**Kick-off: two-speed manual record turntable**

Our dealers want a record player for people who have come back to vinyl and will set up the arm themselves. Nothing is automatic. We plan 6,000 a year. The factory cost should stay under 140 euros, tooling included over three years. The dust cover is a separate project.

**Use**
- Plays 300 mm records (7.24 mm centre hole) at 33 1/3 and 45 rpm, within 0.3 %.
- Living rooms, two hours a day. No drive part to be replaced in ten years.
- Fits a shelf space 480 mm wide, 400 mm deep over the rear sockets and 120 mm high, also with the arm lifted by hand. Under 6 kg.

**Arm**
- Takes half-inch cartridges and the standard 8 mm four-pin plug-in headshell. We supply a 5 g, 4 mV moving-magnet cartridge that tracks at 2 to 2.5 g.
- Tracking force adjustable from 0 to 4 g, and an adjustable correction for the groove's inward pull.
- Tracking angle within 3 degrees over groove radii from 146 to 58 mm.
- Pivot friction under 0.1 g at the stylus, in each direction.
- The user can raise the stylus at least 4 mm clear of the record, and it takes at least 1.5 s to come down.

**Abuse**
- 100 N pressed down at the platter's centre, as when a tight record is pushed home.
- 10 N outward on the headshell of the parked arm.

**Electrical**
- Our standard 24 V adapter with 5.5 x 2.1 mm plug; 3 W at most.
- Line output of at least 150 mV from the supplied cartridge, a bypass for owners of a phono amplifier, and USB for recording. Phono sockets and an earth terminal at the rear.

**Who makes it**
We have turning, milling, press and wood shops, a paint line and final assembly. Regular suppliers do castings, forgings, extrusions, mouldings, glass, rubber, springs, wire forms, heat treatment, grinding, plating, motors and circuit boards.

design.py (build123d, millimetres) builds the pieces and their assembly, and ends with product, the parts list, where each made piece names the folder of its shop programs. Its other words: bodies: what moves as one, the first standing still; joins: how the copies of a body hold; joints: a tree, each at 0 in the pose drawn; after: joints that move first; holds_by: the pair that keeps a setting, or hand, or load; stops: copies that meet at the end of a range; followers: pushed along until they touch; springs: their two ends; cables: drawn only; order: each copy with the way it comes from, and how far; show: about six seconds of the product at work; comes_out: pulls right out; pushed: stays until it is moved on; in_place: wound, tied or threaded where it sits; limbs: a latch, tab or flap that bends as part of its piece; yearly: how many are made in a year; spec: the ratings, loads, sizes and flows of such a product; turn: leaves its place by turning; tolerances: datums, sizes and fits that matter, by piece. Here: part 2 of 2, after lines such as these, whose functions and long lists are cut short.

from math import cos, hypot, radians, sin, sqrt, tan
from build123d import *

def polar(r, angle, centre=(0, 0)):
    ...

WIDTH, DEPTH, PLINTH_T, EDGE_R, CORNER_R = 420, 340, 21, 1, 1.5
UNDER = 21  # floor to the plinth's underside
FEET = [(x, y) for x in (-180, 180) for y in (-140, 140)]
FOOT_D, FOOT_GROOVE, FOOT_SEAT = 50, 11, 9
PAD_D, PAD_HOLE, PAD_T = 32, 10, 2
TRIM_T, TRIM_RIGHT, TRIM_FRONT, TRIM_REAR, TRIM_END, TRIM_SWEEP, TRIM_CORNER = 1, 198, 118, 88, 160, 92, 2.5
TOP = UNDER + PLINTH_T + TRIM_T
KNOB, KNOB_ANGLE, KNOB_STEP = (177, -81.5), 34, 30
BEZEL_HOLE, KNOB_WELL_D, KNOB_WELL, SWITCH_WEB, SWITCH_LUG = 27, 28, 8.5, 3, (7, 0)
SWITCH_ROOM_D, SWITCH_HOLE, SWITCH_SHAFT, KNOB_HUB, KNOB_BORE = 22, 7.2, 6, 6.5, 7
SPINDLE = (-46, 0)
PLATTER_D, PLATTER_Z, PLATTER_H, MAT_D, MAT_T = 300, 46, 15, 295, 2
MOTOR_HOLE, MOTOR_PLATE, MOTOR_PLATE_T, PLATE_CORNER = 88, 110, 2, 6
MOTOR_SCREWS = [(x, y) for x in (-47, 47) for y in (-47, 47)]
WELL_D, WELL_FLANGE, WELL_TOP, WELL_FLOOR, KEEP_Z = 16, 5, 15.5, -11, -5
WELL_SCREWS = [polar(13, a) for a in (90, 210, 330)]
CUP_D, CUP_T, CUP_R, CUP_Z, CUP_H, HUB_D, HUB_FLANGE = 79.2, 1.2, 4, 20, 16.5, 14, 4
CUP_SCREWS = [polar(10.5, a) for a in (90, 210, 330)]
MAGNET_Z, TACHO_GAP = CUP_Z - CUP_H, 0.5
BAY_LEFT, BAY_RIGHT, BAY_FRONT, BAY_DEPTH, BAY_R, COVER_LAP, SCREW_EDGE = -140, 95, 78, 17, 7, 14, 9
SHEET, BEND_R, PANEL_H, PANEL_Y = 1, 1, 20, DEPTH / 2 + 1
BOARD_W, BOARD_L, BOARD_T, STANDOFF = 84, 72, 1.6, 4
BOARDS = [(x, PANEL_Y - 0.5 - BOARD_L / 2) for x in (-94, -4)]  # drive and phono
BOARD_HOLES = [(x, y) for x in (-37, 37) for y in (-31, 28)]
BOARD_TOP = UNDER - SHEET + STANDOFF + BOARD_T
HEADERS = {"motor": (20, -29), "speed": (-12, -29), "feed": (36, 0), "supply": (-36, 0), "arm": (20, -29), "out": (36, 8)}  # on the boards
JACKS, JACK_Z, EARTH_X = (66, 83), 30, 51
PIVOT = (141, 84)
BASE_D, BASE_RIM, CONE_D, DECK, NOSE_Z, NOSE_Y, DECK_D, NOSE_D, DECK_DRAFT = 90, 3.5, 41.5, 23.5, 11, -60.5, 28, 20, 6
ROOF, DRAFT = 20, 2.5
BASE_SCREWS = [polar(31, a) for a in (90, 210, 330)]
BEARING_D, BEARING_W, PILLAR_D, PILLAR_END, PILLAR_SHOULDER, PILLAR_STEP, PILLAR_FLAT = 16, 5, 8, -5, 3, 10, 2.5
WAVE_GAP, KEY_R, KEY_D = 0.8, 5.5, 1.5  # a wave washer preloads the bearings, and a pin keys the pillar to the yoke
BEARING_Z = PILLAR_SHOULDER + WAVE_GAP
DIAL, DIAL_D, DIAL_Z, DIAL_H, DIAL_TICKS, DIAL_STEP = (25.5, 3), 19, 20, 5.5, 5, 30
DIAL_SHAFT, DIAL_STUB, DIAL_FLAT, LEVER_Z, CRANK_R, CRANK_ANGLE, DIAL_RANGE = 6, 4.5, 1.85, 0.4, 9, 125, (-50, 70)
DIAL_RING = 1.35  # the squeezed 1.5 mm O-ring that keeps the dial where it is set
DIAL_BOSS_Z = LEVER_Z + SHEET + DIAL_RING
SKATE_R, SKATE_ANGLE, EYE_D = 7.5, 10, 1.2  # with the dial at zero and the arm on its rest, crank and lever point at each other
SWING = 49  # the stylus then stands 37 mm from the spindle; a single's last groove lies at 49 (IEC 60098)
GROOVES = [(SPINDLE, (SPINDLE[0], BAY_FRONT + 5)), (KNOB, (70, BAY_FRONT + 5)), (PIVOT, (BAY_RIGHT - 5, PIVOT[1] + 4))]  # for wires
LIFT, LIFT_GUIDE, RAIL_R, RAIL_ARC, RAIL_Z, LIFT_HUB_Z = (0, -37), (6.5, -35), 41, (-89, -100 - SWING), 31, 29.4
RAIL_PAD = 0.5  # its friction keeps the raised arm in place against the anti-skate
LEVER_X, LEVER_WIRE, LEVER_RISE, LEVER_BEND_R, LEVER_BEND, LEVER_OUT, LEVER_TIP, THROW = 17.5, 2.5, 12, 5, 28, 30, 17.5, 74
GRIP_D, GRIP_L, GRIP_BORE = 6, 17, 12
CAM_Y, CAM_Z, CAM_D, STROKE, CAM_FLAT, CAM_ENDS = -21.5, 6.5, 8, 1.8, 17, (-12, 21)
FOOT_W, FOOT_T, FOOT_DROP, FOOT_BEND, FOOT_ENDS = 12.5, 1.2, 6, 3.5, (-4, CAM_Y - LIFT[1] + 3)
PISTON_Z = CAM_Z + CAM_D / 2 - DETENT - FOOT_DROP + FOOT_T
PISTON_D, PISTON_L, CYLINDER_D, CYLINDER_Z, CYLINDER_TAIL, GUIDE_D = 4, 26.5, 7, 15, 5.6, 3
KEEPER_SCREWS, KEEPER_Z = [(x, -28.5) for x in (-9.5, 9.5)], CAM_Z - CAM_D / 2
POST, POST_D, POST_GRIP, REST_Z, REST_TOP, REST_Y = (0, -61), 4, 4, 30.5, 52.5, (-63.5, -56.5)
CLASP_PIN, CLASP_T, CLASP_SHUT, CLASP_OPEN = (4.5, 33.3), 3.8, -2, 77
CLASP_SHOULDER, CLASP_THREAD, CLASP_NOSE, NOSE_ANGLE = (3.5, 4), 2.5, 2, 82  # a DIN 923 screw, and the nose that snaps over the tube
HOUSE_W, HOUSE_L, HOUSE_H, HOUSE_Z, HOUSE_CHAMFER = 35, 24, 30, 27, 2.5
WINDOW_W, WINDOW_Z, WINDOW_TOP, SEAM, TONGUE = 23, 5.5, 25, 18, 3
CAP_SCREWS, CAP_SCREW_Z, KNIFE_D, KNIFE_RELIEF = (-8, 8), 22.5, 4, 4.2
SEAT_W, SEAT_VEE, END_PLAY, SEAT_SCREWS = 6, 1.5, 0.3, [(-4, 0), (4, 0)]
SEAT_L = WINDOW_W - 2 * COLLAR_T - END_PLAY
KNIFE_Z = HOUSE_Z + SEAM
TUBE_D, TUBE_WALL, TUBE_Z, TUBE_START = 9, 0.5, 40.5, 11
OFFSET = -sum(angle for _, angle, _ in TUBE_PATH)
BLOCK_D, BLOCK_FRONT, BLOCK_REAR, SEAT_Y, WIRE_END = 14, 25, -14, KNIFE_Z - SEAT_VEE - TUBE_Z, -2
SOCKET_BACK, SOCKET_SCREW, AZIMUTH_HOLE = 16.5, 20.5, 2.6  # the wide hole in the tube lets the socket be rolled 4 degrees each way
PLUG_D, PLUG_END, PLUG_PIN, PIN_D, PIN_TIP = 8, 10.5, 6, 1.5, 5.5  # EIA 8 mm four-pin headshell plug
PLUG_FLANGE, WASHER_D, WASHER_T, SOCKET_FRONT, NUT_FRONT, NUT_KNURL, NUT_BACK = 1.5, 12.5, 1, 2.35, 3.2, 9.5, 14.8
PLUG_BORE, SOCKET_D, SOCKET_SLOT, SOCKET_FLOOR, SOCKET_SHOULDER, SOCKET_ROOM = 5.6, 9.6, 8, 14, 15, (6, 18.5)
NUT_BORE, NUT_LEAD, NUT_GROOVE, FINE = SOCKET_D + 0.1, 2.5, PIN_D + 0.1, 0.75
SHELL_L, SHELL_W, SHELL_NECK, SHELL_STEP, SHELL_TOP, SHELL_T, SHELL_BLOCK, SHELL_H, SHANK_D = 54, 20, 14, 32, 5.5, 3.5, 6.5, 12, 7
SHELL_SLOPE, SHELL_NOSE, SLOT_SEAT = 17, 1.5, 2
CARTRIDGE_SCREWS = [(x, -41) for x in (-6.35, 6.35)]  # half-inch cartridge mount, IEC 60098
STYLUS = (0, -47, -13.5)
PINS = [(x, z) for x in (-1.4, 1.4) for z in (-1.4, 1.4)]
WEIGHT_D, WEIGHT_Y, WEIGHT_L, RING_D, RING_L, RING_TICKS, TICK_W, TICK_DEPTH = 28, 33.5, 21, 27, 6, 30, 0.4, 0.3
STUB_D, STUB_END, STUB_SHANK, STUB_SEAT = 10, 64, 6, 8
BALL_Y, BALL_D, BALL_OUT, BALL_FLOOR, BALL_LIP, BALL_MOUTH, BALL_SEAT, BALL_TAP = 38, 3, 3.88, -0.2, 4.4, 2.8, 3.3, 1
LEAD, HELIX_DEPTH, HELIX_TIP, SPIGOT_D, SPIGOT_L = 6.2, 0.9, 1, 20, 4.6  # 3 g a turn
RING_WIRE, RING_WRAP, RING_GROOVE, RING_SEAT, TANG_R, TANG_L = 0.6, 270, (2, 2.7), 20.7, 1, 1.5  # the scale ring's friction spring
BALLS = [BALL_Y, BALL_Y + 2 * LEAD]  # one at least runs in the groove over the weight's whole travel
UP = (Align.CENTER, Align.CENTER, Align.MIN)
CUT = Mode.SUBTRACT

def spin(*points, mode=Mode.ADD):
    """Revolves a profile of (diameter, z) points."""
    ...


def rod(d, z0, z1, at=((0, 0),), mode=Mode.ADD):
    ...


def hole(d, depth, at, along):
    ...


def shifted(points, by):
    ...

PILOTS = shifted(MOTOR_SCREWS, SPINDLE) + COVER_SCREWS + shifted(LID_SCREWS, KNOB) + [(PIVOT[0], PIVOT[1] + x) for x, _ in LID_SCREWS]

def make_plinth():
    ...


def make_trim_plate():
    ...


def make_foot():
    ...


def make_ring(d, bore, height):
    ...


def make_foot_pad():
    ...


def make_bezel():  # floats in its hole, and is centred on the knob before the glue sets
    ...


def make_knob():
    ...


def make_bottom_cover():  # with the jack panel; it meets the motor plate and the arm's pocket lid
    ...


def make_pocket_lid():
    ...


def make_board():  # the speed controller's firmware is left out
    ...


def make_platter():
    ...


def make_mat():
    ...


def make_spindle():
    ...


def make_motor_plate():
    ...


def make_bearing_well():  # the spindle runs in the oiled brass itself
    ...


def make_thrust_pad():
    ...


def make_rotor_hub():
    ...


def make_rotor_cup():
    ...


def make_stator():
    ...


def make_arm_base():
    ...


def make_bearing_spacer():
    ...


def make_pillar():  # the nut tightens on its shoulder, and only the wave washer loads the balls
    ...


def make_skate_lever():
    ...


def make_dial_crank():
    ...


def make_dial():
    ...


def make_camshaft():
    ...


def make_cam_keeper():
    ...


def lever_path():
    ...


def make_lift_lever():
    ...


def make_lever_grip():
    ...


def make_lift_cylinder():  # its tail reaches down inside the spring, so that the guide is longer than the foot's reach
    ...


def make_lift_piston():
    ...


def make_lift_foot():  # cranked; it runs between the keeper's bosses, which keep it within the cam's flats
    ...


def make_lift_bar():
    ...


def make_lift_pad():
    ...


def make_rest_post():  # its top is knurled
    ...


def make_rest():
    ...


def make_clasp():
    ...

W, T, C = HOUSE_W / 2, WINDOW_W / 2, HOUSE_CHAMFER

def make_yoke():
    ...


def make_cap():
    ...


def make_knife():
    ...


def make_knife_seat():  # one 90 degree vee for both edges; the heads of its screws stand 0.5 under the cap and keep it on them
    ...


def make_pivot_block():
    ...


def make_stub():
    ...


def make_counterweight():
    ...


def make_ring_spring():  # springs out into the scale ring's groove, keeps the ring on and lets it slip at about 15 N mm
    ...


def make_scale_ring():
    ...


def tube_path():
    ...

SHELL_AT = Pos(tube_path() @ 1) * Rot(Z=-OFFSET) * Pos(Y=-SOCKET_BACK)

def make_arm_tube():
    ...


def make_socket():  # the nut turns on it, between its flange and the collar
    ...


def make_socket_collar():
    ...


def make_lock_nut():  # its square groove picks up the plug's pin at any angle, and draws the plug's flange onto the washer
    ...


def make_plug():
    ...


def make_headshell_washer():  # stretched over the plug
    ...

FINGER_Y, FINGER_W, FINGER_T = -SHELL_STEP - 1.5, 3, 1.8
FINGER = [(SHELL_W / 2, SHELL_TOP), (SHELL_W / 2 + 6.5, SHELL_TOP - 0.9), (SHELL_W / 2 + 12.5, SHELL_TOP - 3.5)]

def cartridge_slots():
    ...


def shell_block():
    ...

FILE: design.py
def shell_slope():
    with BuildPart() as wedge:
        with BuildSketch(Plane.YZ):
            Polygon((-SHELL_L, SHELL_TOP), (-SHELL_L, SHELL_TOP - SHELL_NOSE), (SHELL_SLOPE - SHELL_L, SHELL_TOP), align=None)
        extrude(amount=SHELL_W, both=True)
    return wedge.part

def shell_casting():
    top, bottom, w = SHELL_TOP, SHELL_TOP - SHELL_H, SHELL_W / 2
    with BuildPart() as shell:
        add(shell_block())
        add(shell_slope(), mode=CUT)
        with BuildSketch(Plane.YZ):
            with BuildLine():
                Polyline((-8.5, bottom), (-SHELL_L, bottom), (-SHELL_L, top - SHELL_T), (-23, top - SHELL_T))
                TangentArc((-23, top - SHELL_T), (-8.5, bottom), tangent=(1, 0))
            make_face()
        extrude(amount=w, both=True, mode=CUT)
        with BuildSketch(Plane.XY.offset(bottom)):  # room for the leads
            with Locations((0, -SHELL_BLOCK - 11)):
                RectangleRounded(SHELL_NECK - 3, 22, 1.5)
        extrude(amount=SHELL_H - 1.8, taper=DRAFT, mode=CUT)
        with BuildSketch(Plane.XZ.offset(-FINGER_Y)):  # finger lift
            with BuildLine():
                under = [(x, z - FINGER_T) for x, z in FINGER]
                ThreePointArc(*FINGER)
                ThreePointArc(*under)
                Line(FINGER[2], under[2])
                Polyline(FINGER[0], (w - 1, top), (w - 1, top - FINGER_T), under[0])
            make_face()
        extrude(amount=FINGER_W / 2, both=True)
        add(cartridge_slots(), mode=CUT)
    return shell.part


def make_headshell():
    with BuildPart() as shell:
        add(shell_casting())
        hole(SHANK_D, SHELL_BLOCK + 1, (0, 0, 0), (0, -1, 0))
    return shell.part


# Bought parts

def cartridge_part(*profile):
    """A side profile about the screws, from the headshell's underside, with room for screws and nuts."""
    top, y = SHELL_TOP - SHELL_T, CARTRIDGE_SCREWS[0][1]
    with BuildPart() as part:
        with BuildSketch(Plane.YZ):
            Polygon(*shifted(profile, (y, top)), align=None)
        extrude(amount=8, both=True)
        with BuildSketch(Plane.XY.offset(top)):
            with Locations(*[(x * 1.5, y) for x, _ in CARTRIDGE_SCREWS]):
                SlotCenterToCenter(CARTRIDGE_SCREWS[1][0], 2.8)
        extrude(amount=-9, mode=CUT)
        with Locations(*[(x, y, top - 12.8) for x, _ in CARTRIDGE_SCREWS]):
            Box(6, 5.1, 3.8, align=UP, mode=CUT)
    return part.part


STYLUS_GRIP = [(-6.5, -14.2), (5.5, -14.2), (5, -9), (-5, -9)]


def make_cartridge():  # its outside only
    a, b, c, d = STYLUS_GRIP
    with BuildPart() as body:
        add(cartridge_part((10, 0), (-10.5, 0), (-13, -1.5), (-12.5, -9), (-11, -14.2), a, d, c, b, (10, -14.2)))
        with Locations(*[Plane((2 * x, CARTRIDGE_SCREWS[0][1] + 10, 2 * z - 4), z_dir=(0, 1, 0)) for x, z in PINS]):
            Cylinder(0.8, 5, align=UP)
    return body.part


def make_stylus():
    with BuildPart() as stylus:
        add(cartridge_part(*STYLUS_GRIP))
        with Locations(STYLUS):
            Cone(0.05, 0.5, 1.5, align=UP)
    return stylus.part


def make_socket_contacts():  # four plungers in a disc, with solder tails; their outside only
    with BuildPart() as contacts:
        rod(PLUG_D - 0.05, 0, SOCKET_FLOOR - PLUG_END - 0.5)
        rod(1, -3, SOCKET_FLOOR - PLUG_END, PINS)
    return contacts.part


def make_plug_contacts():  # their outside only
    with BuildPart() as contacts:
        rod(PLUG_BORE - 0.05, -SHELL_BLOCK, PLUG_END)
        rod(1, -SHELL_BLOCK - 3, 0, PINS)
        with Locations((0, -PLUG_BORE / 2, PLUG_PIN - 1)):  # the pin's inner end keys the insert
            Box(PIN_D + 0.1, 0.8, PLUG_END, align=UP, mode=CUT)
    return contacts.part


def make_switch():
    with BuildPart() as switch:
        spin((0, -8.5), (10, -8.5), (10, -7), (16.5, -7), (16.5, 0), (7, 0), (7, 5.5), (4, 5.5), (4, -4), (0, -4))
        rod(1.9, 0, 2, [SWITCH_LUG])
    return switch.part


def make_switch_shaft():  # its slit, knurled end springs together, so that the knob goes on by hand
    d = SWITCH_SHAFT
    with BuildPart() as shaft:
        spin((0, -4), (3.9, -4), (3.9, 5.5), (d - 0.2, 5.5), (d - 0.2, 10), (d + 0.05, 10), (d + 0.05, 12.5), (d - 0.6, 13), (0, 13))
        with Locations((0, 0, 6.5)):
            Box(1.2, 2 * d, 7, align=UP, mode=CUT)
    return shaft.part


def make_clasp_screw():
    d, length = CLASP_SHOULDER
    with BuildPart() as screw:
        spin((0, -3.7), (CLASP_THREAD, -3.7), (CLASP_THREAD, 0), (d, 0), (d, length), (5.5, length), (5.5, length + 1.6), (0, length + 1.6))
        with Locations((0, 0, length + 1.6)):
            Box(0.6, 6, 1.6, mode=CUT)
    return screw.part


def make_screw(d, length, head, height, kind="pan"):
    with BuildPart() as screw:
        shank = [(0, -length), (0.25 * d, -length), (d, 0.8 * d - length)] if kind == "tapping" else [(0, -length), (0.76 * d, -length), (d, 0.12 * d - length)]
        sunk = kind == "countersunk"
        spin(*shank, *([(d, -height), (head, 0), (0, 0)] if sunk else [(d, 0), (head, 0), (head, 0.4 * height), (0.6 * head, height), (0, height)]))
        with BuildSketch(Plane.XY.offset(0 if sunk else height)):
            if kind in ("pan", "tapping"):
                Rectangle(d, 0.25 * d)
                Rectangle(0.25 * d, d)
            else:
                RegularPolygon(0.28 * d, 6, major_radius=False)
        extrude(amount=-0.6 * height, mode=CUT)
    return screw.part


def make_set_screw(d, length):
    with BuildPart() as screw:
        spin((0, -length), (0.7 * d, -length), (d, 0.15 * d - length), (d, 0), (0, 0))
        with BuildSketch():
            RegularPolygon(d / 4, 6, major_radius=False)
        extrude(amount=-length / 2, mode=CUT)
    return screw.part


def make_nut(d, flats, height):
    with BuildPart() as nut:
        with BuildSketch():
            RegularPolygon(flats / 2, 6, major_radius=False)
            Circle(d / 2, mode=CUT)
        extrude(amount=height)
    return nut.part


def make_round(*points):
    with BuildPart() as part:
        spin(*points)
    return part.part


def make_spring(wire, outer, length):
    return make_ring(outer, outer - 2 * wire, length)


SKATE_EYE, CRANK_EYE = polar(SKATE_R, SKATE_ANGLE), polar(CRANK_R, CRANK_ANGLE, DIAL)
LIFT_SPRING = (0.45, 6.9, CYLINDER_Z - PISTON_Z)  # wire, outside, fitted length
BALL_SPRING = (0.3, 2.8, BALL_OUT - BALL_FLOOR - 0.97)
SKATE_SPRING = (0.15, 2.5, (Vector(CRANK_EYE) - Vector(SKATE_EYE)).length)  # as the dial stretches it
SKATE_COILS, SKATE_FREE = 36, 9.1  # its active coils and its free length inside the hooks; wound without initial tension

FLIP, FORWARD, BACKWARD = Rot(X=180), Rot(X=90), Rot(X=-90)
MOTOR, BASE, DIAL_AT, KNOB_AT = Pos(*SPINDLE, UNDER), Pos(*PIVOT, TOP), Pos(*shifted([DIAL], PIVOT)[0], TOP), Pos(*KNOB, TOP)
ARM, HOUSE = BASE * Pos(Z=TUBE_Z), BASE * Pos(Z=HOUSE_Z)
SHELL = ARM * SHELL_AT
PISTON = BASE * Pos(*LIFT, PISTON_Z)
LEVER = BASE * Pos(LEVER_X, CAM_Y, CAM_Z) * Rot(Z=-LEVER_OUT)
CLASP = BASE * Pos(CLASP_PIN[0], REST_Y[1], CLASP_PIN[1])
SWITCH = Pos(*KNOB, TOP - TRIM_T - KNOB_WELL - SWITCH_WEB)
PANEL = Pos(0, PANEL_Y, JACK_Z)
LIDS = [Pos(*KNOB, UNDER - SHEET), Pos(*PIVOT, UNDER - SHEET) * Rot(Z=90)]
BOARD_POSTS = [p for board in BOARDS for p in shifted(BOARD_HOLES, board)]
SIDES = [Location(Plane((side * (SEAT_L + END_PLAY) / 2, 0, SEAM), x_dir=(0, -side, 0), z_dir=(-side, 0, 0))) for side in (-1, 1)]

if __name__ == "__main__":
    foot, pad, lid, board, knife = make_foot(), make_foot_pad(), make_pocket_lid(), make_board(), make_knife()
    inner_ring, outer_ring = make_ring(10.6, PILLAR_D, BEARING_W), make_ring(BEARING_D, 10.7, BEARING_W) - Pos(Z=-BEARING_W + 0.3) * make_ring(13.6, 10, BEARING_W) - Pos(Z=BEARING_W - 0.3) * make_ring(13.6, 10, 1)
    wood_screw, short_m3, m2 = make_screw(2.9, 9.5, 5.5, 2.4, "tapping"), make_screw(3, 5, 5.6, 2.4), make_screw(2, 5, 4, 1.6)
    fine_nut, jack = make_nut(6, 10, 3), make_round((0, -12), (2, -12), (2, -7), (6, -7), (6, 0), (10, 0), (10, 1.5), (8.3, 1.5), (8.3, 10), (3.3, 10), (3.3, 1.5), (0, 1.5))
    m3_washer, tip = make_ring(7, 3.2, 0.5), lever_path()
    assembly = Compound(children=[
        Pos(Z=UNDER) * make_plinth(),  # Plinth-1
        Pos(Z=TOP - TRIM_T) * make_trim_plate(),  # Trim plate-1
        *[Pos(*p) * foot for p in FEET],  # Foot
        *[Pos(*p, z) * pad for z in (0, UNDER - PAD_T) for p in FEET],  # Foot pad
        *[Pos(*p, FOOT_SEAT) * FLIP * make_screw(4.2, 22, 8, 3.5, "tapping") for p in FEET],  # Foot screw
        KNOB_AT * make_bezel(),  # Bezel-1
        KNOB_AT * Rot(Z=KNOB_ANGLE) * make_knob(),  # Speed knob-1
        SWITCH * make_switch(),  # Speed switch-1
        SWITCH * make_switch_shaft(),  # Switch shaft-1
        SWITCH * Pos(Z=SWITCH_WEB) * make_nut(7, 10, 2),  # Switch nut-1
        *[place * lid for place in LIDS],  # Pocket lid
        Location(Plane((*KNOB, UNDER - 0.1), x_dir=Vector(GROOVES[1][1]) - Vector(KNOB), z_dir=(0, 0, 1))) * Pos(91) * Box(128, 19, 0.2),  # Groove tape-1
        Pos(Z=UNDER - SHEET) * make_bottom_cover(),  # Bottom cover-1

        *[Pos(*p, UNDER - (MOTOR_PLATE_T if i < len(MOTOR_SCREWS) else SHEET)) * FLIP * wood_screw for i, p in enumerate(PILOTS)],  # Plinth screw
        *[Pos(*p, UNDER - SHEET) * make_ring(4.2, 3, STANDOFF) for p in BOARD_POSTS],  # Standoff
        Pos(*BOARDS[0], BOARD_TOP - BOARD_T) * board,  # Drive board-1
        Pos(*BOARDS[1], BOARD_TOP - BOARD_T) * board,  # Phono board-1
        *[Pos(*p, BOARD_TOP) * short_m3 for p in BOARD_POSTS],  # Board screw
        *[PANEL * Pos(x, SHEET) * BACKWARD * jack for x in JACKS],  # Phono jack
        *[PANEL * Pos(x, 0) * FORWARD * fine_nut for x in JACKS],  # Jack nut
        PANEL * Pos(EARTH_X, 0) * BACKWARD * make_round((0, 0), (3, 0), (3, 11.6), (2.3, 12), (0, 12)),  # Earth post-1
        *[PANEL * Pos(EARTH_X, SHEET + 0.5 * i) * BACKWARD * m3_washer for i in range(3)],  # Earth washer
        PANEL * Pos(EARTH_X, SHEET + 1.5) * BACKWARD * make_round((3, 0), (6, 0), (6, 3.9), (12, 3.9), (12, 6.9), (3, 6.9)),  # Earth thumb nut-1
        MOTOR * Pos(Z=-MOTOR_PLATE_T) * make_motor_plate(),  # Motor plate-1
        MOTOR * make_bearing_well(),  # Bearing well-1
        *[MOTOR * Pos(*p, -MOTOR_PLATE_T) * FLIP * make_screw(3, 6, 5.6, 2.4) for p in WELL_SCREWS],  # Well screw
        MOTOR * Pos(Z=WELL_FLOOR) * make_thrust_pad(),  # Thrust pad-1
        MOTOR * Pos(WELL_D / 2 - 0.02, 0, KEEP_Z) * Rot(Y=90) * short_m3,  # Retaining screw-1
        MOTOR * Pos(Z=WELL_FLANGE) * make_stator(),  # Stator-1
        MOTOR * make_spindle(),  # Spindle-1
        MOTOR * Pos(Z=CUP_Z) * make_rotor_hub(),  # Rotor hub-1
        MOTOR * Pos(Z=CUP_Z) * make_rotor_cup(),  # Rotor cup-1
        *[MOTOR * Pos(*p, CUP_Z + CUP_T) * short_m3 for p in CUP_SCREWS],  # Rotor screw
        MOTOR * Pos(Z=MAGNET_Z) * make_ring(CUP_D - 0.2, 71.5, 9),  # Ring magnet-1
        Pos(*SPINDLE, PLATTER_Z) * make_platter(),  # Platter-1
        Pos(*SPINDLE, PLATTER_Z + PLATTER_H) * make_mat(),  # Mat-1
        BASE * make_arm_base(),  # Arm base-1
        *[Pos(*p, UNDER + 2.5) * m3_washer for p in shifted(BASE_SCREWS, PIVOT)],  # Base washer
        *[Pos(*p, UNDER + 2.5) * FLIP * make_screw(3, 25, 5.6, 2.4) for p in shifted(BASE_SCREWS, PIVOT)],  # Base screw
        *[BASE * Pos(Z=z) * outer_ring for z in (BEARING_Z, DECK - BEARING_W)],  # Bearing outer ring
        *[BASE * Pos(Z=z) * inner_ring for z in (BEARING_Z, DECK - BEARING_W)],  # Bearing inner ring
        BASE * Pos(Z=BEARING_Z + BEARING_W) * make_bearing_spacer(),  # Bearing spacer-1
        BASE * Pos(Z=PILLAR_SHOULDER) * make_ring(10.5, PILLAR_D + 0.2, WAVE_GAP),  # Wave washer-1
        BASE * Rot(Z=SKATE_ANGLE) * make_pillar(),  # Pillar-1
        HOUSE * Pos(0, KEY_R, WINDOW_Z - 8.2) * make_ring(KEY_D, 0.9, 8),  # Pillar pin-1
        BASE * Pos(Z=LEVER_Z + SHEET) * make_ring(12, 6.4, 1.6),  # Pillar washer-1
        BASE * Pos(Z=LEVER_Z) * Rot(Z=SKATE_ANGLE) * make_skate_lever(),  # Skate lever-1
        BASE * Pos(Z=LEVER_Z) * FLIP * fine_nut,  # Pillar nut-1
        DIAL_AT * Pos(Z=DIAL_Z) * Rot(Z=CRANK_ANGLE) * make_dial(),  # Anti-skate dial-1
        DIAL_AT * Pos(Z=DIAL_BOSS_Z - DIAL_RING / 2) * Torus(3.75, 0.75),  # Dial friction ring-1
        DIAL_AT * Pos(Z=LEVER_Z) * Rot(Z=CRANK_ANGLE) * make_dial_crank(),  # Dial crank-1
        DIAL_AT * Pos(Z=LEVER_Z) * FLIP * make_ring(6, 2.2, 0.6),  # Dial washer-1
        DIAL_AT * Pos(Z=LEVER_Z - 0.6) * FLIP * m2,  # Dial screw-1
        BASE * Location(Plane((*SKATE_EYE, LEVER_Z - SKATE_SPRING[1] / 2), z_dir=Vector(CRANK_EYE) - Vector(SKATE_EYE))) * make_spring(*SKATE_SPRING),  # Skate spring-1
        BASE * Pos(0, CAM_Y, CAM_Z) * Location(Plane.YZ) * Rot(Z=-THROW) * make_camshaft(),  # Camshaft-1
        BASE * Pos(Z=KEEPER_Z - SHEET) * make_cam_keeper(),  # Cam keeper-1
        *[BASE * Pos(*p, KEEPER_Z - SHEET) * FLIP * m2 for p in KEEPER_SCREWS],  # Keeper screw
        LEVER * make_lift_lever(),  # Lift lever-1
        LEVER * Location(Plane(tip @ 1, z_dir=tip % 1)) * Pos(Z=-GRIP_BORE) * make_lever_grip(),  # Lever grip-1
        BASE * Pos(*LIFT, DECK) * make_lift_cylinder(),  # Lift cylinder-1
        PISTON * make_lift_piston(),  # Lift piston-1
        PISTON * Pos(Z=-FOOT_T) * make_lift_foot(),  # Lift foot-1
        PISTON * make_spring(*LIFT_SPRING),  # Lift spring-1
        *[PISTON * place * m2 for place in (Pos(Z=-FOOT_T) * FLIP, Pos(Z=PISTON_L + 1.5))],  # Piston screw
        BASE * make_lift_bar(),  # Lift bar-1
        ARM * Pos(Z=-TUBE_D / 2 - RAIL_PAD) * make_lift_pad(),  # Lift pad-1
        BASE * Pos(*POST, DECK) * make_rest_post(),  # Rest post-1
        BASE * make_rest(),  # Arm rest-1
        CLASP * Pos(Y=(CLASP_SHOULDER[1] + CLASP_T) / 2) * FORWARD * make_clasp(),  # Clasp-1
        CLASP * BACKWARD * make_clasp_screw(),  # Clasp screw-1
        HOUSE * make_yoke(),  # Yoke-1
        HOUSE * make_cap(),  # Cap-1
        *[HOUSE * Pos(side * W, y, CAP_SCREW_Z) * Rot(Y=side * 90) * make_screw(2, 6, 4.5, 1.25, "countersunk") for side in (-1, 1) for y in CAP_SCREWS],  # Cap screw
        *[HOUSE * side * knife for side in SIDES],  # Knife
        ARM * Pos(Z=SEAT_Y) * make_knife_seat(),  # Knife seat-1
        *[ARM * Pos(*p, SEAT_Y + SEAT_W) * make_screw(2, 10, 3.8, 2, "cap") for p in SEAT_SCREWS],  # Seat screw
        ARM * FORWARD * make_pivot_block(),  # Pivot block-1
        ARM * BACKWARD * make_stub(),  # Rear stub-1
        *[ARM * Pos(BALL_FLOOR, y) * Rot(Y=90) * make_spring(*BALL_SPRING) for y in BALLS],  # Ball spring
        *[ARM * Pos(BALL_OUT, y) * Sphere(BALL_D / 2) for y in BALLS],  # Ball
        *[ARM * Pos(BALL_FLOOR - 4, y) * Rot(Y=-90) * make_set_screw(4, 4) for y in BALLS],  # Ball screw
        ARM * Pos(Y=WEIGHT_Y) * BACKWARD * make_counterweight(),  # Counterweight-1
        ARM * Pos(Y=WEIGHT_Y - sum(RING_GROOVE) / 2) * BACKWARD * make_ring_spring(),  # Ring spring-1
        ARM * Pos(Y=WEIGHT_Y) * FORWARD * make_scale_ring(),  # Scale ring-1
        ARM * make_arm_tube(),  # Arm tube-1
        SHELL * BACKWARD * make_socket(),  # Socket-1
        SHELL * Pos(0, SOCKET_SCREW, -TUBE_D / 2) * FLIP * make_screw(2, 3, 4, 1.6),  # Socket screw-1
        SHELL * Pos(Y=SOCKET_FLOOR) * FORWARD * make_socket_contacts(),  # Socket contacts-1
        SHELL * Pos(Y=SOCKET_SHOULDER) * BACKWARD * make_socket_collar(),  # Socket collar-1
        SHELL * BACKWARD * Rot(Z=-90) * make_lock_nut(),  # Lock nut-1
        SHELL * Pos(Y=PLUG_FLANGE) * BACKWARD * make_headshell_washer(),  # Headshell washer-1
        SHELL * BACKWARD * make_plug(),  # Plug-1
        SHELL * Pos(0, PLUG_PIN, PIN_TIP - 3) * Cylinder(PIN_D / 2, 3, align=UP),  # Plug pin-1
        SHELL * BACKWARD * make_plug_contacts(),  # Plug contacts-1
        SHELL * make_headshell(),  # Headshell-1
        SHELL * make_cartridge(),  # Cartridge-1
        SHELL * make_stylus(),  # Stylus-1
        *[SHELL * Pos(*p, SHELL_TOP - SLOT_SEAT) * make_screw(2.5, 14, 4.7, 1.4, "button") for p in CARTRIDGE_SCREWS],  # Cartridge screw
        *[SHELL * Pos(*p, SHELL_TOP - SHELL_T - 11) * make_nut(2.5, 5, 2) for p in CARTRIDGE_SCREWS],  # Cartridge nut
    ])


def at(place, *point):
    return [round(v, 3) for v in (place * Pos(*point)).position]


def copies(name, count):
    return [f"{name}-{i + 1}" for i in range(count)]


def ones(*names):
    return [name if name[-1].isdigit() else name + "-1" for name in names]


def put(names, way=(0, 0, 1), travel=40, **more):
    return {"put": ones(*names.split(", ")) if isinstance(names, str) else names, **({} if "path" in more else {"from": list(way), "travel": travel}), **more}


def group(name, first, *steps):
    return {"group": name, "steps": [{"put": ones(first)}, *steps]}


def made(name, material, finish, **more):
    return {name: {"folder": name.lower().replace(" ", "_").replace("-", "_"), "material": material, "finish": finish, **more}}


def thread(male, d, pitch, z0, z1):
    return [{"male": male, "d": d, "pitch": pitch, "from": [0, 0, z0], "to": [0, 0, z1]}]


def cable(d, finish, *through):
    return {"d": d, "finish": finish, "through": [list(point) for point in through]}


ALU, CAST, SHEET_ALU, PROFILE, BRASS, STEEL, HARD, STAINLESS = ("aluminium 6061-T6", "aluminium A380", "aluminium 5052-H32", "aluminium 6063-T6", "brass C360", "steel DC01",
                                                                "stainless steel 420", "stainless steel 303")
NYLON, SILVER, BLACK = "PA6-GF30", "#d2d4d8 paint", "black plastic"
BELOW, RIGHT, LEFT, FRONT, REAR = (0, 0, -1), (1, 0, 0), (-1, 0, 0), (0, -1, 0), (0, 1, 0)
AHEAD, BEHIND = [*polar(1, -90 - OFFSET), 0], [*polar(1, 90 - OFFSET), 0]  # along the headshell
TILT = (-2.5, 4.5)  # from the lowered lift bar to the housing's floor; the stylus is on a record at -1.35
PLAYING = 58
DRIVE_AT, PHONO_AT = [Pos(*board, BOARD_TOP) for board in BOARDS]

product = {
    "name": "Direct-drive turntable",
    "yearly": 6000,
    "pieces": {
        **made("Plinth", "MDF", "#0b0c0f paint"), **made("Trim plate", SHEET_ALU, "aluminium"), **made("Foot", ALU, "aluminium"), **made("Foot pad", "rubber NR", "black rubber"),
        **made("Bezel", ALU, "aluminium"), **made("Speed knob", ALU, "aluminium"), **made("Pocket lid", STEEL, "zinc steel"), **made("Bottom cover", STEEL, "zinc steel"),
        **made("Drive board", "FR4", "green"), **made("Phono board", "FR4", "green"), **made("Motor plate", STEEL, "zinc steel"), **made("Bearing well", BRASS, "brass"),
        **made("Thrust pad", "acetal (POM)", "white plastic"), **made("Spindle", HARD, "stainless steel"), **made("Rotor hub", BRASS, "brass"), **made("Rotor cup", STEEL, "zinc steel"),
        **made("Platter", CAST, "aluminium"), **made("Mat", "felt", "#2a2930 felt"), **made("Arm base", CAST, SILVER), **made("Pillar", STAINLESS, "stainless steel"),
        **made("Bearing spacer", ALU, "aluminium"), **made("Lift pad", "rubber NR", "black rubber"),
        **made("Skate lever", STEEL, "zinc steel"), **made("Anti-skate dial", ALU, "aluminium"), **made("Dial crank", STEEL, "zinc steel"), **made("Camshaft", BRASS, "brass"),
        **made("Cam keeper", STEEL, "zinc steel"), **made("Lift lever", "stainless steel 304", "stainless steel"), **made("Lever grip", "ABS", BLACK),
        **made("Lift cylinder", BRASS, "black paint"), **made("Lift piston", STAINLESS, "stainless steel"), **made("Lift foot", STEEL, "zinc steel"), **made("Lift bar", NYLON, BLACK),
        **made("Rest post", BRASS, "chrome"), **made("Arm rest", NYLON, BLACK), **made("Clasp", "acetal (POM)", BLACK), **made("Yoke", PROFILE, "aluminium"), **made("Cap", PROFILE, "aluminium"),
        **made("Knife", HARD, "stainless steel"), **made("Knife seat", HARD, "stainless steel"), **made("Pivot block", ALU, "aluminium"), **made("Rear stub", ALU, "aluminium"),
        **made("Counterweight", BRASS, "chrome"), **made("Scale ring", ALU, "aluminium"), **made("Arm tube", PROFILE, "aluminium"),
        **made("Socket", BRASS, "chrome"), **made("Socket collar", ALU, "aluminium"), **made("Lock nut", ALU, "aluminium"), **made("Headshell washer", "rubber NR", "black rubber"),
        **made("Plug", ALU, "aluminium"), **made("Headshell", CAST, SILVER), **made("Ring spring", "spring steel", "steel", flexible=True),
        **made("Lift spring", "spring steel", "steel"), **made("Ball spring", "spring steel", "steel"), **made("Skate spring", "spring steel", "steel"),
        **{name: {"bought": part} for name, part in {
            "Foot screw": "TAPPING 4.2x22", "Plinth screw": "TAPPING 2.9x9.5", "Standoff": "STANDOFF M3x4", "Board screw": "ISO7045 M3x5", "Jack nut": "ISO4035 M6x0.75",
            "Earth post": "STUD M3x12", "Earth washer": "ISO7089 M3", "Earth thumb nut": "DIN466 M3", "Well screw": "ISO7045 M3x6", "Retaining screw": "ISO7045 M3x5",
            "Rotor screw": "ISO7045 M3x5", "Base screw": "ISO7045 M3x25", "Bearing outer ring": "BEARING 688", "Bearing inner ring": "BEARING 688", "Pillar washer": "ISO7089 M6",
            "Pillar nut": "ISO4035 M6x0.75", "Base washer": "ISO7089 M3", "Dial friction ring": "ORING 6x1.5", "Dial screw": "ISO7045 M2x5", "Keeper screw": "ISO7045 M2x5", "Piston screw": "ISO7045 M2x5",
            "Seat screw": "ISO4762 M2x10", "Ball": "BALL 3", "Ball screw": "ISO4026 M4x4", "Socket screw": "ISO7045 M2x3", "Cartridge nut": "ISO4032 M2.5"}.items()},
        "Cap screw": {"bought": "ISO10642 M2x6", "finish": "stainless steel"},
        "Cartridge screw": {"bought": "ISO7380 M2.5x14", "finish": "stainless steel"},
        "Clasp screw": {"bought": "shoulder screw DIN 923, M2.5 x 4", "finish": "blackened steel", "material": "steel", "threads": thread(True, CLASP_THREAD, 0.45, 0, -3.7)},
        "Plug pin": {"bought": "grooved pin 1.5 x 3, grooved over half its length", "finish": "steel", "material": "steel"},
        "Pillar pin": {"bought": "spring pin ISO 8752, 1.5 x 8", "finish": "steel", "material": "steel"},
        "Wave washer": {"bought": "wave washer for bearing preload 8.2 x 10.5, 1.3 high when free, 5 N at 0.8", "finish": "steel", "material": "spring steel", "grams": 0.03},
        "Dial washer": {"bought": "wide washer 2.2 x 6 x 0.6", "finish": "zinc steel", "material": "steel"},
        "Groove tape": {"bought": "self-adhesive tape 19 x 0.2", "finish": BLACK, "material": "PVC"},
        "Speed switch": {"bought": "rotary switch 16 mm, 3 positions with detent, locating lug, slit knurled shaft, 30 V 0.3 A", "finish": "steel", "grams": 7, "threads": thread(True, 7, FINE, 0, 5.5)},
        "Switch shaft": {"bought": "rotary switch 16 mm, 3 positions with detent, locating lug, slit knurled shaft, 30 V 0.3 A", "finish": "steel", "grams": 2},
        "Switch nut": {"bought": "panel nut M7x0.75", "finish": "zinc steel", "material": "steel", "threads": thread(False, 7, FINE, 0, 2)},
        "Phono jack": {"bought": "RCA panel socket", "finish": "gold", "material": "brass", "threads": thread(True, 6, FINE, 0, -7)},
        # Stator and magnet are one frameless motor: the field turns the magnet across a 0.75 mm gap, and nothing couples them
        "Stator": {"bought": "frameless brushless motor stator 70 mm, 12 coils, with Hall sensors and tacho coil, 24 V 2 W", "finish": "copper", "grams": 150},
        "Ring magnet": {"bought": "bonded ring magnet 79 x 71.5 x 9, 16 poles, with a tacho track of 240 poles on its end face", "finish": "dark grey plastic", "grams": 47},
        "Socket contacts": {"bought": "headshell socket insert, four sprung contacts", "finish": BLACK, "grams": 0.3},
        "Plug contacts": {"bought": "headshell plug insert, four contacts", "finish": "gold", "grams": 0.6},

        "Cartridge": {"bought": "moving-magnet cartridge 4 mV, half-inch mount", "finish": BLACK, "grams": 4.7},
        "Stylus": {"bought": "replaceable stylus unit, 0.7 mil", "finish": "#e0a845 plastic", "grams": 0.6}},
    "bodies": {
        "plinth": ["Plinth-1"],
        "platter": ones("Spindle", "Rotor hub", "Rotor cup", "Ring magnet", "Platter", "Mat") + copies("Rotor screw", 3),
        "knob": ones("Speed knob", "Switch shaft"),
        "housing": ones("Pillar", "Pillar pin", "Wave washer", "Pillar washer", "Skate lever", "Pillar nut", "Yoke", "Cap") + copies("Bearing inner ring", 2) + copies("Cap screw", 4) + copies("Knife", 2),
        "arm": ones("Pivot block", "Knife seat", "Rear stub", "Arm tube", "Socket", "Socket screw", "Socket contacts", "Socket collar")
               + [copy for name in ("Seat screw", "Ball spring", "Ball", "Ball screw") for copy in copies(name, 2)],
        "head": ones("Plug", "Headshell washer", "Plug pin", "Plug contacts", "Headshell", "Cartridge", "Stylus") + copies("Cartridge screw", 2) + copies("Cartridge nut", 2),
        "nut": ones("Lock nut"),
        "weight": ones("Counterweight", "Ring spring"), "ring": ones("Scale ring"),
        "dial": ones("Anti-skate dial", "Dial friction ring", "Dial crank", "Dial washer", "Dial screw"),
        "lever": ones("Camshaft", "Lift lever", "Lever grip"),
        "piston": ones("Lift piston", "Lift foot", "Lift bar", "Lift pad") + copies("Piston screw", 2),
        "clasp": ones("Clasp")},
    # Standoffs and earth post are clinched, and join the boards' ground to the cover; the rest is pressed on a knurl, and the knob is pushed on by hand
    # The stylus is pushed in by hand and pulls out; the platter wedges on its taper and lifts off
    # Left out: oil in the well, damping fluid on the piston, and thread locker on the retaining, rotor, dial, piston, seat, clasp and ball screws and the pillar nut
    "joins": [[*ones(a, b), how] for a, b, how in [
        ("Trim plate", "Plinth", "glue"), ("Bezel", "Trim plate", "glue"), ("Speed knob", "Switch shaft", "press"), ("Stator", "Bearing well", "glue"),
        *[(pad, "Foot" + pad[-2:], "glue") for pad in copies("Foot pad", 4)], *[(post, "Bottom cover", "press") for post in copies("Standoff", 8) + ["Earth post"]],
        ("Rotor hub", "Spindle", "press"), ("Ring magnet", "Rotor cup", "glue"), ("Platter", "Spindle", "rests"), ("Mat", "Platter", "rests"),
        ("Bearing outer ring-1", "Arm base", "press"), ("Bearing outer ring-2", "Arm base", "glue"), ("Groove tape", "Plinth", "glue"), ("Lift pad", "Lift bar", "glue"),
        ("Pillar", "Yoke", "press"), ("Pillar pin", "Yoke", "press"), ("Knife-1", "Yoke", "press"), ("Knife-2", "Yoke", "press"), ("Rear stub", "Pivot block", "press"),
        ("Arm tube", "Pivot block", "glue"), ("Socket contacts", "Socket", "glue"), ("Plug contacts", "Plug", "glue"), ("Plug pin", "Plug", "press"),
        ("Plug", "Headshell", "press"), ("Stylus", "Cartridge", "press"), ("Lift lever", "Camshaft", "glue"), ("Lever grip", "Lift lever", "glue"),
        ("Lift cylinder", "Arm base", "press"), ("Rest post", "Arm base", "press"), ("Arm rest", "Rest post", "press")]],
    "joints": [
        {"name": "turn", "type": "hinge", "on": "plinth", "moves": "platter", "at": at(MOTOR, 0, 0, 0), "axis": BELOW},
        {"name": "speed", "type": "hinge", "on": "plinth", "moves": "knob", "at": at(SWITCH, 0, 0, 0), "axis": BELOW, "range": [0, 2 * KNOB_STEP], "holds_by": ones("Switch shaft", "Speed switch")},
        {"name": "clasp", "type": "hinge", "on": "plinth", "moves": "clasp", "at": at(CLASP, 0, 0, 0), "axis": FRONT, "range": [CLASP_SHUT, CLASP_OPEN], "holds_by": ones("Clasp", "Arm tube")},
        {"name": "swing", "type": "hinge", "on": "plinth", "moves": "housing", "at": at(BASE, 0, 0, DECK), "axis": BELOW, "range": [0, SWING], "after": {"clasp": CLASP_OPEN},
         "holds_by": "hand"},  # raised, the arm stays on the lift pad by friction; lowered, the groove leads it
        {"name": "tilt", "type": "hinge", "on": "housing", "moves": "arm", "at": at(BASE, 0, 0, KNIFE_Z), "axis": LEFT, "range": TILT},
        {"name": "lock", "type": "hinge", "on": "arm", "moves": "nut", "at": at(SHELL, 0, PLUG_PIN, 0), "axis": BEHIND, "holds_by": ones("Lock nut", "Plug pin")},
        {"name": "plug", "type": "slide", "on": "arm", "moves": "head", "at": at(SHELL, 0, PLUG_PIN, 0), "axis": AHEAD, "range": [-0.15, 1.5 * NUT_LEAD], "comes_out": True},
        {"name": "cue", "type": "hinge", "on": "plinth", "moves": "lever", "at": at(BASE, 0, CAM_Y, CAM_Z), "axis": RIGHT, "range": [0, THROW], "holds_by": ones("Lift foot", "Camshaft")},
        {"name": "lift", "type": "slide", "on": "plinth", "moves": "piston", "at": at(BASE, *LIFT, DECK), "axis": [0, 0, 1], "range": [-STROKE, 0.13]},
        {"name": "force", "type": "screw", "on": "arm", "moves": "weight", "at": at(ARM, 0, WEIGHT_Y, 0), "axis": FRONT, "pitch": LEAD, "range": [-860, 765], "comes_out": True,
         "holds_by": ones("Ball", "Counterweight")},
        {"name": "zero", "type": "hinge", "on": "weight", "moves": "ring", "at": at(ARM, 0, WEIGHT_Y - sum(RING_GROOVE) / 2, 0), "axis": FRONT, "holds_by": ones("Ring spring", "Scale ring")},
        {"name": "skate", "type": "hinge", "on": "plinth", "moves": "dial", "at": at(DIAL_AT, 0, 0, DIAL_Z), "axis": [0, 0, 1], "range": DIAL_RANGE, "holds_by": ones("Dial friction ring", "Arm base")}],
    "stops": [{"joint": joint, "at": value, "between": ones(a, b)} for joint, value, a, b in [
        ("swing", 0, "Arm tube", "Arm rest"), ("swing", SWING, "Skate lever", "Arm base"), ("cue", 0, "Lift lever", "Arm base"), ("cue", THROW, "Lift lever", "Arm base"),
        ("clasp", CLASP_SHUT, "Clasp", "Arm tube"), ("clasp", CLASP_OPEN, "Clasp", "Arm base"), *[("skate", end, "Dial crank", "Arm base") for end in DIAL_RANGE]]],
    "followers": [{"joint": "lift", "between": ones("Lift foot", "Camshaft"), "toward": -1}, {"joint": "tilt", "between": ones("Arm tube", "Lift pad", "Arm rest"), "toward": -1},
                  {"joint": "catch", "between": ["catch", "Arm tube-1"], "toward": -1}, {"joint": "plug", "between": ones("Plug pin", "Lock nut"), "pushed": True}],
    "limbs": [{"name": "catch", "of": "Clasp-1", "box": [[-13, 7.2, -1], [0, 22, 5]], "at": at(CLASP, -10.4, 2, 7.2), "axis": FRONT, "range": [0, 6]}],
    "springs": [
        {"copy": "Lift spring-1", "from": ["piston", at(PISTON, 0, 0, 0)], "to": ["plinth", at(BASE, *LIFT, CYLINDER_Z)]},
        {"copy": "Skate spring-1", "from": ["housing", at(BASE, *SKATE_EYE, LEVER_Z - SKATE_SPRING[1] / 2)], "to": ["dial", at(BASE, *CRANK_EYE, LEVER_Z - SKATE_SPRING[1] / 2)]}],
    "cables": [
        *[cable(0.9, colour + " plastic", ("head", at(SHELL, x, -SHELL_BLOCK - 3, z), AHEAD), ("head", at(SHELL, 2 * x, CARTRIDGE_SCREWS[0][1] + 15, 2 * z - 4), AHEAD))
          for (x, z), colour in zip(PINS, ("blue", "green", "red", "white"))],
        cable(1.2, BLACK, ("arm", at(SHELL, 0, SOCKET_FLOOR + 3, 0), BEHIND),  # four signal wires and an earth wire, drawn as one
              *[("arm", at(ARM, *(tube_path() @ (i / 8))), list(-(tube_path() % (i / 8)))) for i in range(7, -1, -1)],
              ("arm", at(ARM, 0, -3, -1), REAR), ("arm", at(ARM, 0, 0, -4), BELOW), ("housing", at(HOUSE, 0, 0, WINDOW_Z - 1), BELOW), ("housing", at(BASE, 0, 0, PILLAR_END), BELOW),
              ("plinth", [PIVOT[0] - 14, PIVOT[1] + 1, UNDER + 2.5], LEFT), ("plinth", [BAY_RIGHT - 5, PIVOT[1] + 4, UNDER + 2.5], LEFT),
              ("plinth", at(PHONO_AT, HEADERS["arm"][0] + 14, -34, 7), LEFT), ("plinth", at(PHONO_AT, *HEADERS["arm"], 0), BELOW)),
        *[cable(1.2, colour + " plastic", ("plinth", at(MOTOR, x, 32, MAGNET_Z - TACHO_GAP - 0.8), [0, 1, -0.4]), ("plinth", at(MOTOR, x, 42, 1.2), REAR), ("plinth", at(MOTOR, x, BAY_FRONT, 2.5), REAR),
                ("plinth", at(DRIVE_AT, HEADERS["motor"][0] + pin + 4, -36, 6), [-0.5, 0.8, 0]), ("plinth", at(DRIVE_AT, HEADERS["motor"][0] + pin, HEADERS["motor"][1], 0), BELOW))
          for x, pin, colour in ((-2, -9, "red"), (-0.7, -7, "yellow"), (0.7, -5, "blue"), (2, 3, "grey"))],  # three phases, and the seven wires of Hall sensors and tacho drawn as one
        cable(2.5, "grey plastic", ("plinth", at(SWITCH, -4, 6, -7), [-0.55, 0.84, 0]), ("plinth", [*GROOVES[1][1], UNDER + 2.5], [-0.55, 0.84, 0]),
              ("plinth", [45, BAY_FRONT + 14, UNDER + 3], LEFT), ("plinth", at(DRIVE_AT, HEADERS["speed"][0] + 20, -43, 6), LEFT), ("plinth", at(DRIVE_AT, *HEADERS["speed"], 0), BELOW)),
        *[cable(1.2, colour, ("plinth", at(DRIVE_AT * Pos(Y=y), *HEADERS["feed"], 0), [0, 0, 1]), ("plinth", at(PHONO_AT * Pos(Y=y), *HEADERS["supply"], 0), BELOW))
          for y, colour in ((-1, "red plastic"), (1, BLACK))],
        *[cable(2, BLACK, ("plinth", at(PHONO_AT, *HEADERS["out"], 0), [0, 0, 1]), ("plinth", at(PHONO_AT, BOARD_W / 2 + 3, HEADERS["out"][1], 6), RIGHT),
                ("plinth", at(PANEL, x, -11, 0), REAR)) for x in JACKS]],  # screened leads
    "order": [
        {"put": ["Plinth-1"]}, put("Trim plate"),
        group("motor", "Bearing well", put("Motor plate", BELOW), put(copies("Well screw", 3), BELOW), put("Thrust pad"), put("Stator"),
              group("rotor", "Spindle", put("Rotor hub", travel=60), put("Rotor cup", travel=70), put(copies("Rotor screw", 3)), put("Ring magnet", BELOW)),
              put(["@rotor"]), put("Retaining screw", RIGHT, 70)),
        put(["@motor"], BELOW, 70),
        group("tonearm", "Arm base", put("Bearing outer ring-1, Bearing inner ring-1"), put("Bearing spacer"), put("Bearing outer ring-2, Bearing inner ring-2"), put("Lift cylinder, Rest post"),
              group("plunger", "Lift piston", put("Lift foot", BELOW), put("Piston screw-1", BELOW), put("Lift spring")), put(["@plunger"], BELOW), put("Lift bar"), put("Piston screw-2, Lift pad"),
              put("Camshaft", BELOW), put("Cam keeper", BELOW), put(copies("Keeper screw", 2), BELOW), put("Lift lever"),
              put("Lever grip", [*polar(sin(radians(LEVER_BEND)), 90 - LEVER_OUT), cos(radians(LEVER_BEND))]),
              put("Anti-skate dial"), put("Dial friction ring", BELOW), put("Dial crank", BELOW), put("Dial washer", BELOW), put("Dial screw", BELOW),
              group("arm", "Pivot block", put("Knife seat"), put(copies("Seat screw", 2)), put("Rear stub", REAR),
                    *[put(copies(name, 2), LEFT) for name in ("Ball", "Ball spring", "Ball screw")]),
              group("pivot", "Yoke", put("Pillar pin", BELOW), put("Pillar", BELOW), *[put(f"Knife-{i}", path=[[side * 7.5, 0, 0], [0, 0, 30]]) for i, side in ((1, 1), (2, -1))], put(["@arm"]), put("Cap"),
                    put("Cap screw-1, Cap screw-2", LEFT), put("Cap screw-3, Cap screw-4", RIGHT)),
              group("rest", "Arm rest", put("Clasp", REAR), put("Clasp screw", REAR)), put(["@rest"]), put(["@pivot"], travel=60), put("Arm tube", FRONT, 70),
              put("Wave washer", BELOW), put("Pillar washer", BELOW), put("Skate lever", BELOW), put("Pillar nut", BELOW), put("Skate spring", BELOW)),
        put(["@tonearm"]), put(copies("Base washer", 3), BELOW), put(copies("Base screw", 3), BELOW),
        put("Speed switch, Switch shaft", BELOW), put("Switch nut"), put("Bezel"), put("Speed knob"),
        group("electronics", "Bottom cover", put(copies("Standoff", 8), BELOW), put("Earth post", FRONT), *[put([washer], REAR) for washer in copies("Earth washer", 3)], put("Earth thumb nut", REAR),
              put(copies("Phono jack", 2), REAR), put(copies("Jack nut", 2), FRONT), put("Drive board, Phono board", path=[[0, -10, 0], [0, 0, 30]]), put(copies("Board screw", 8))),
        put(["@electronics"], BELOW), put(copies("Pocket lid", 2), BELOW), put(copies("Plinth screw", len(PILOTS)), BELOW), put("Groove tape", BELOW),
        put(copies("Foot pad", 8)[4:], BELOW), put(copies("Foot", 4), BELOW), put(copies("Foot screw", 4), BELOW), put(copies("Foot pad", 4), BELOW),
        put("Platter"), put("Mat"),
        group("head", "Plug", put("Headshell washer", BEHIND), put("Plug pin"), put("Plug contacts", AHEAD), put("Headshell", AHEAD), put("Cartridge", BELOW), put("Stylus", BELOW),
              *[put([nut], [*polar(side, -OFFSET), 0]) for nut, side in zip(copies("Cartridge nut", 2), (-1, 1))], put(copies("Cartridge screw", 2))),
        # Socket, nut and collar stay on the arm, and the nut turns in its place while the plug slides in; here it is run over the pin from behind
        group("coupling", "Socket", put("Socket contacts", AHEAD), put(["@head"], AHEAD, 20), put("Lock nut", BEHIND, 25, lead=NUT_LEAD, at=at(SHELL, 0, 0, 0)), put("Socket collar", BEHIND)),
        put(["@coupling"], AHEAD, 20), put("Socket screw", BELOW, 10),
        group("weight", "Counterweight", {"put": ones("Ring spring"), "in_place": "opened"}, put("Scale ring", FRONT)), put(["@weight"], REAR, 40, lead=LEAD, at=at(ARM, 0, WEIGHT_Y, 0))],
    "show": [{"move": {"clasp": CLASP_OPEN, "speed": KNOB_STEP}, "seconds": 0.8}, {"move": {"swing": 18, "turn": 240}, "seconds": 1.2, "steady": True},
             {"move": {"cue": PLAYING, "turn": 440}, "seconds": 1, "steady": True}, {"move": {"swing": 44, "turn": 1040}, "seconds": 3, "steady": True},
             {"move": {"cue": 0, "turn": 1200}, "seconds": 0.8, "steady": True}],
    "tolerances": {name: {"features": [{"at": [d / 2, 0, z], "size": [-0.012, 0]}]}  # these shanks hold by their press fit alone
                   for name, d, z in (("Rear stub", STUB_SHANK, -BLOCK_REAR - STUB_SEAT / 2), ("Plug", SHANK_D, -SHELL_BLOCK / 2))},
    "spec": {"size": [WIDTH, 356, None], "volts": 24, "watts": 2}}
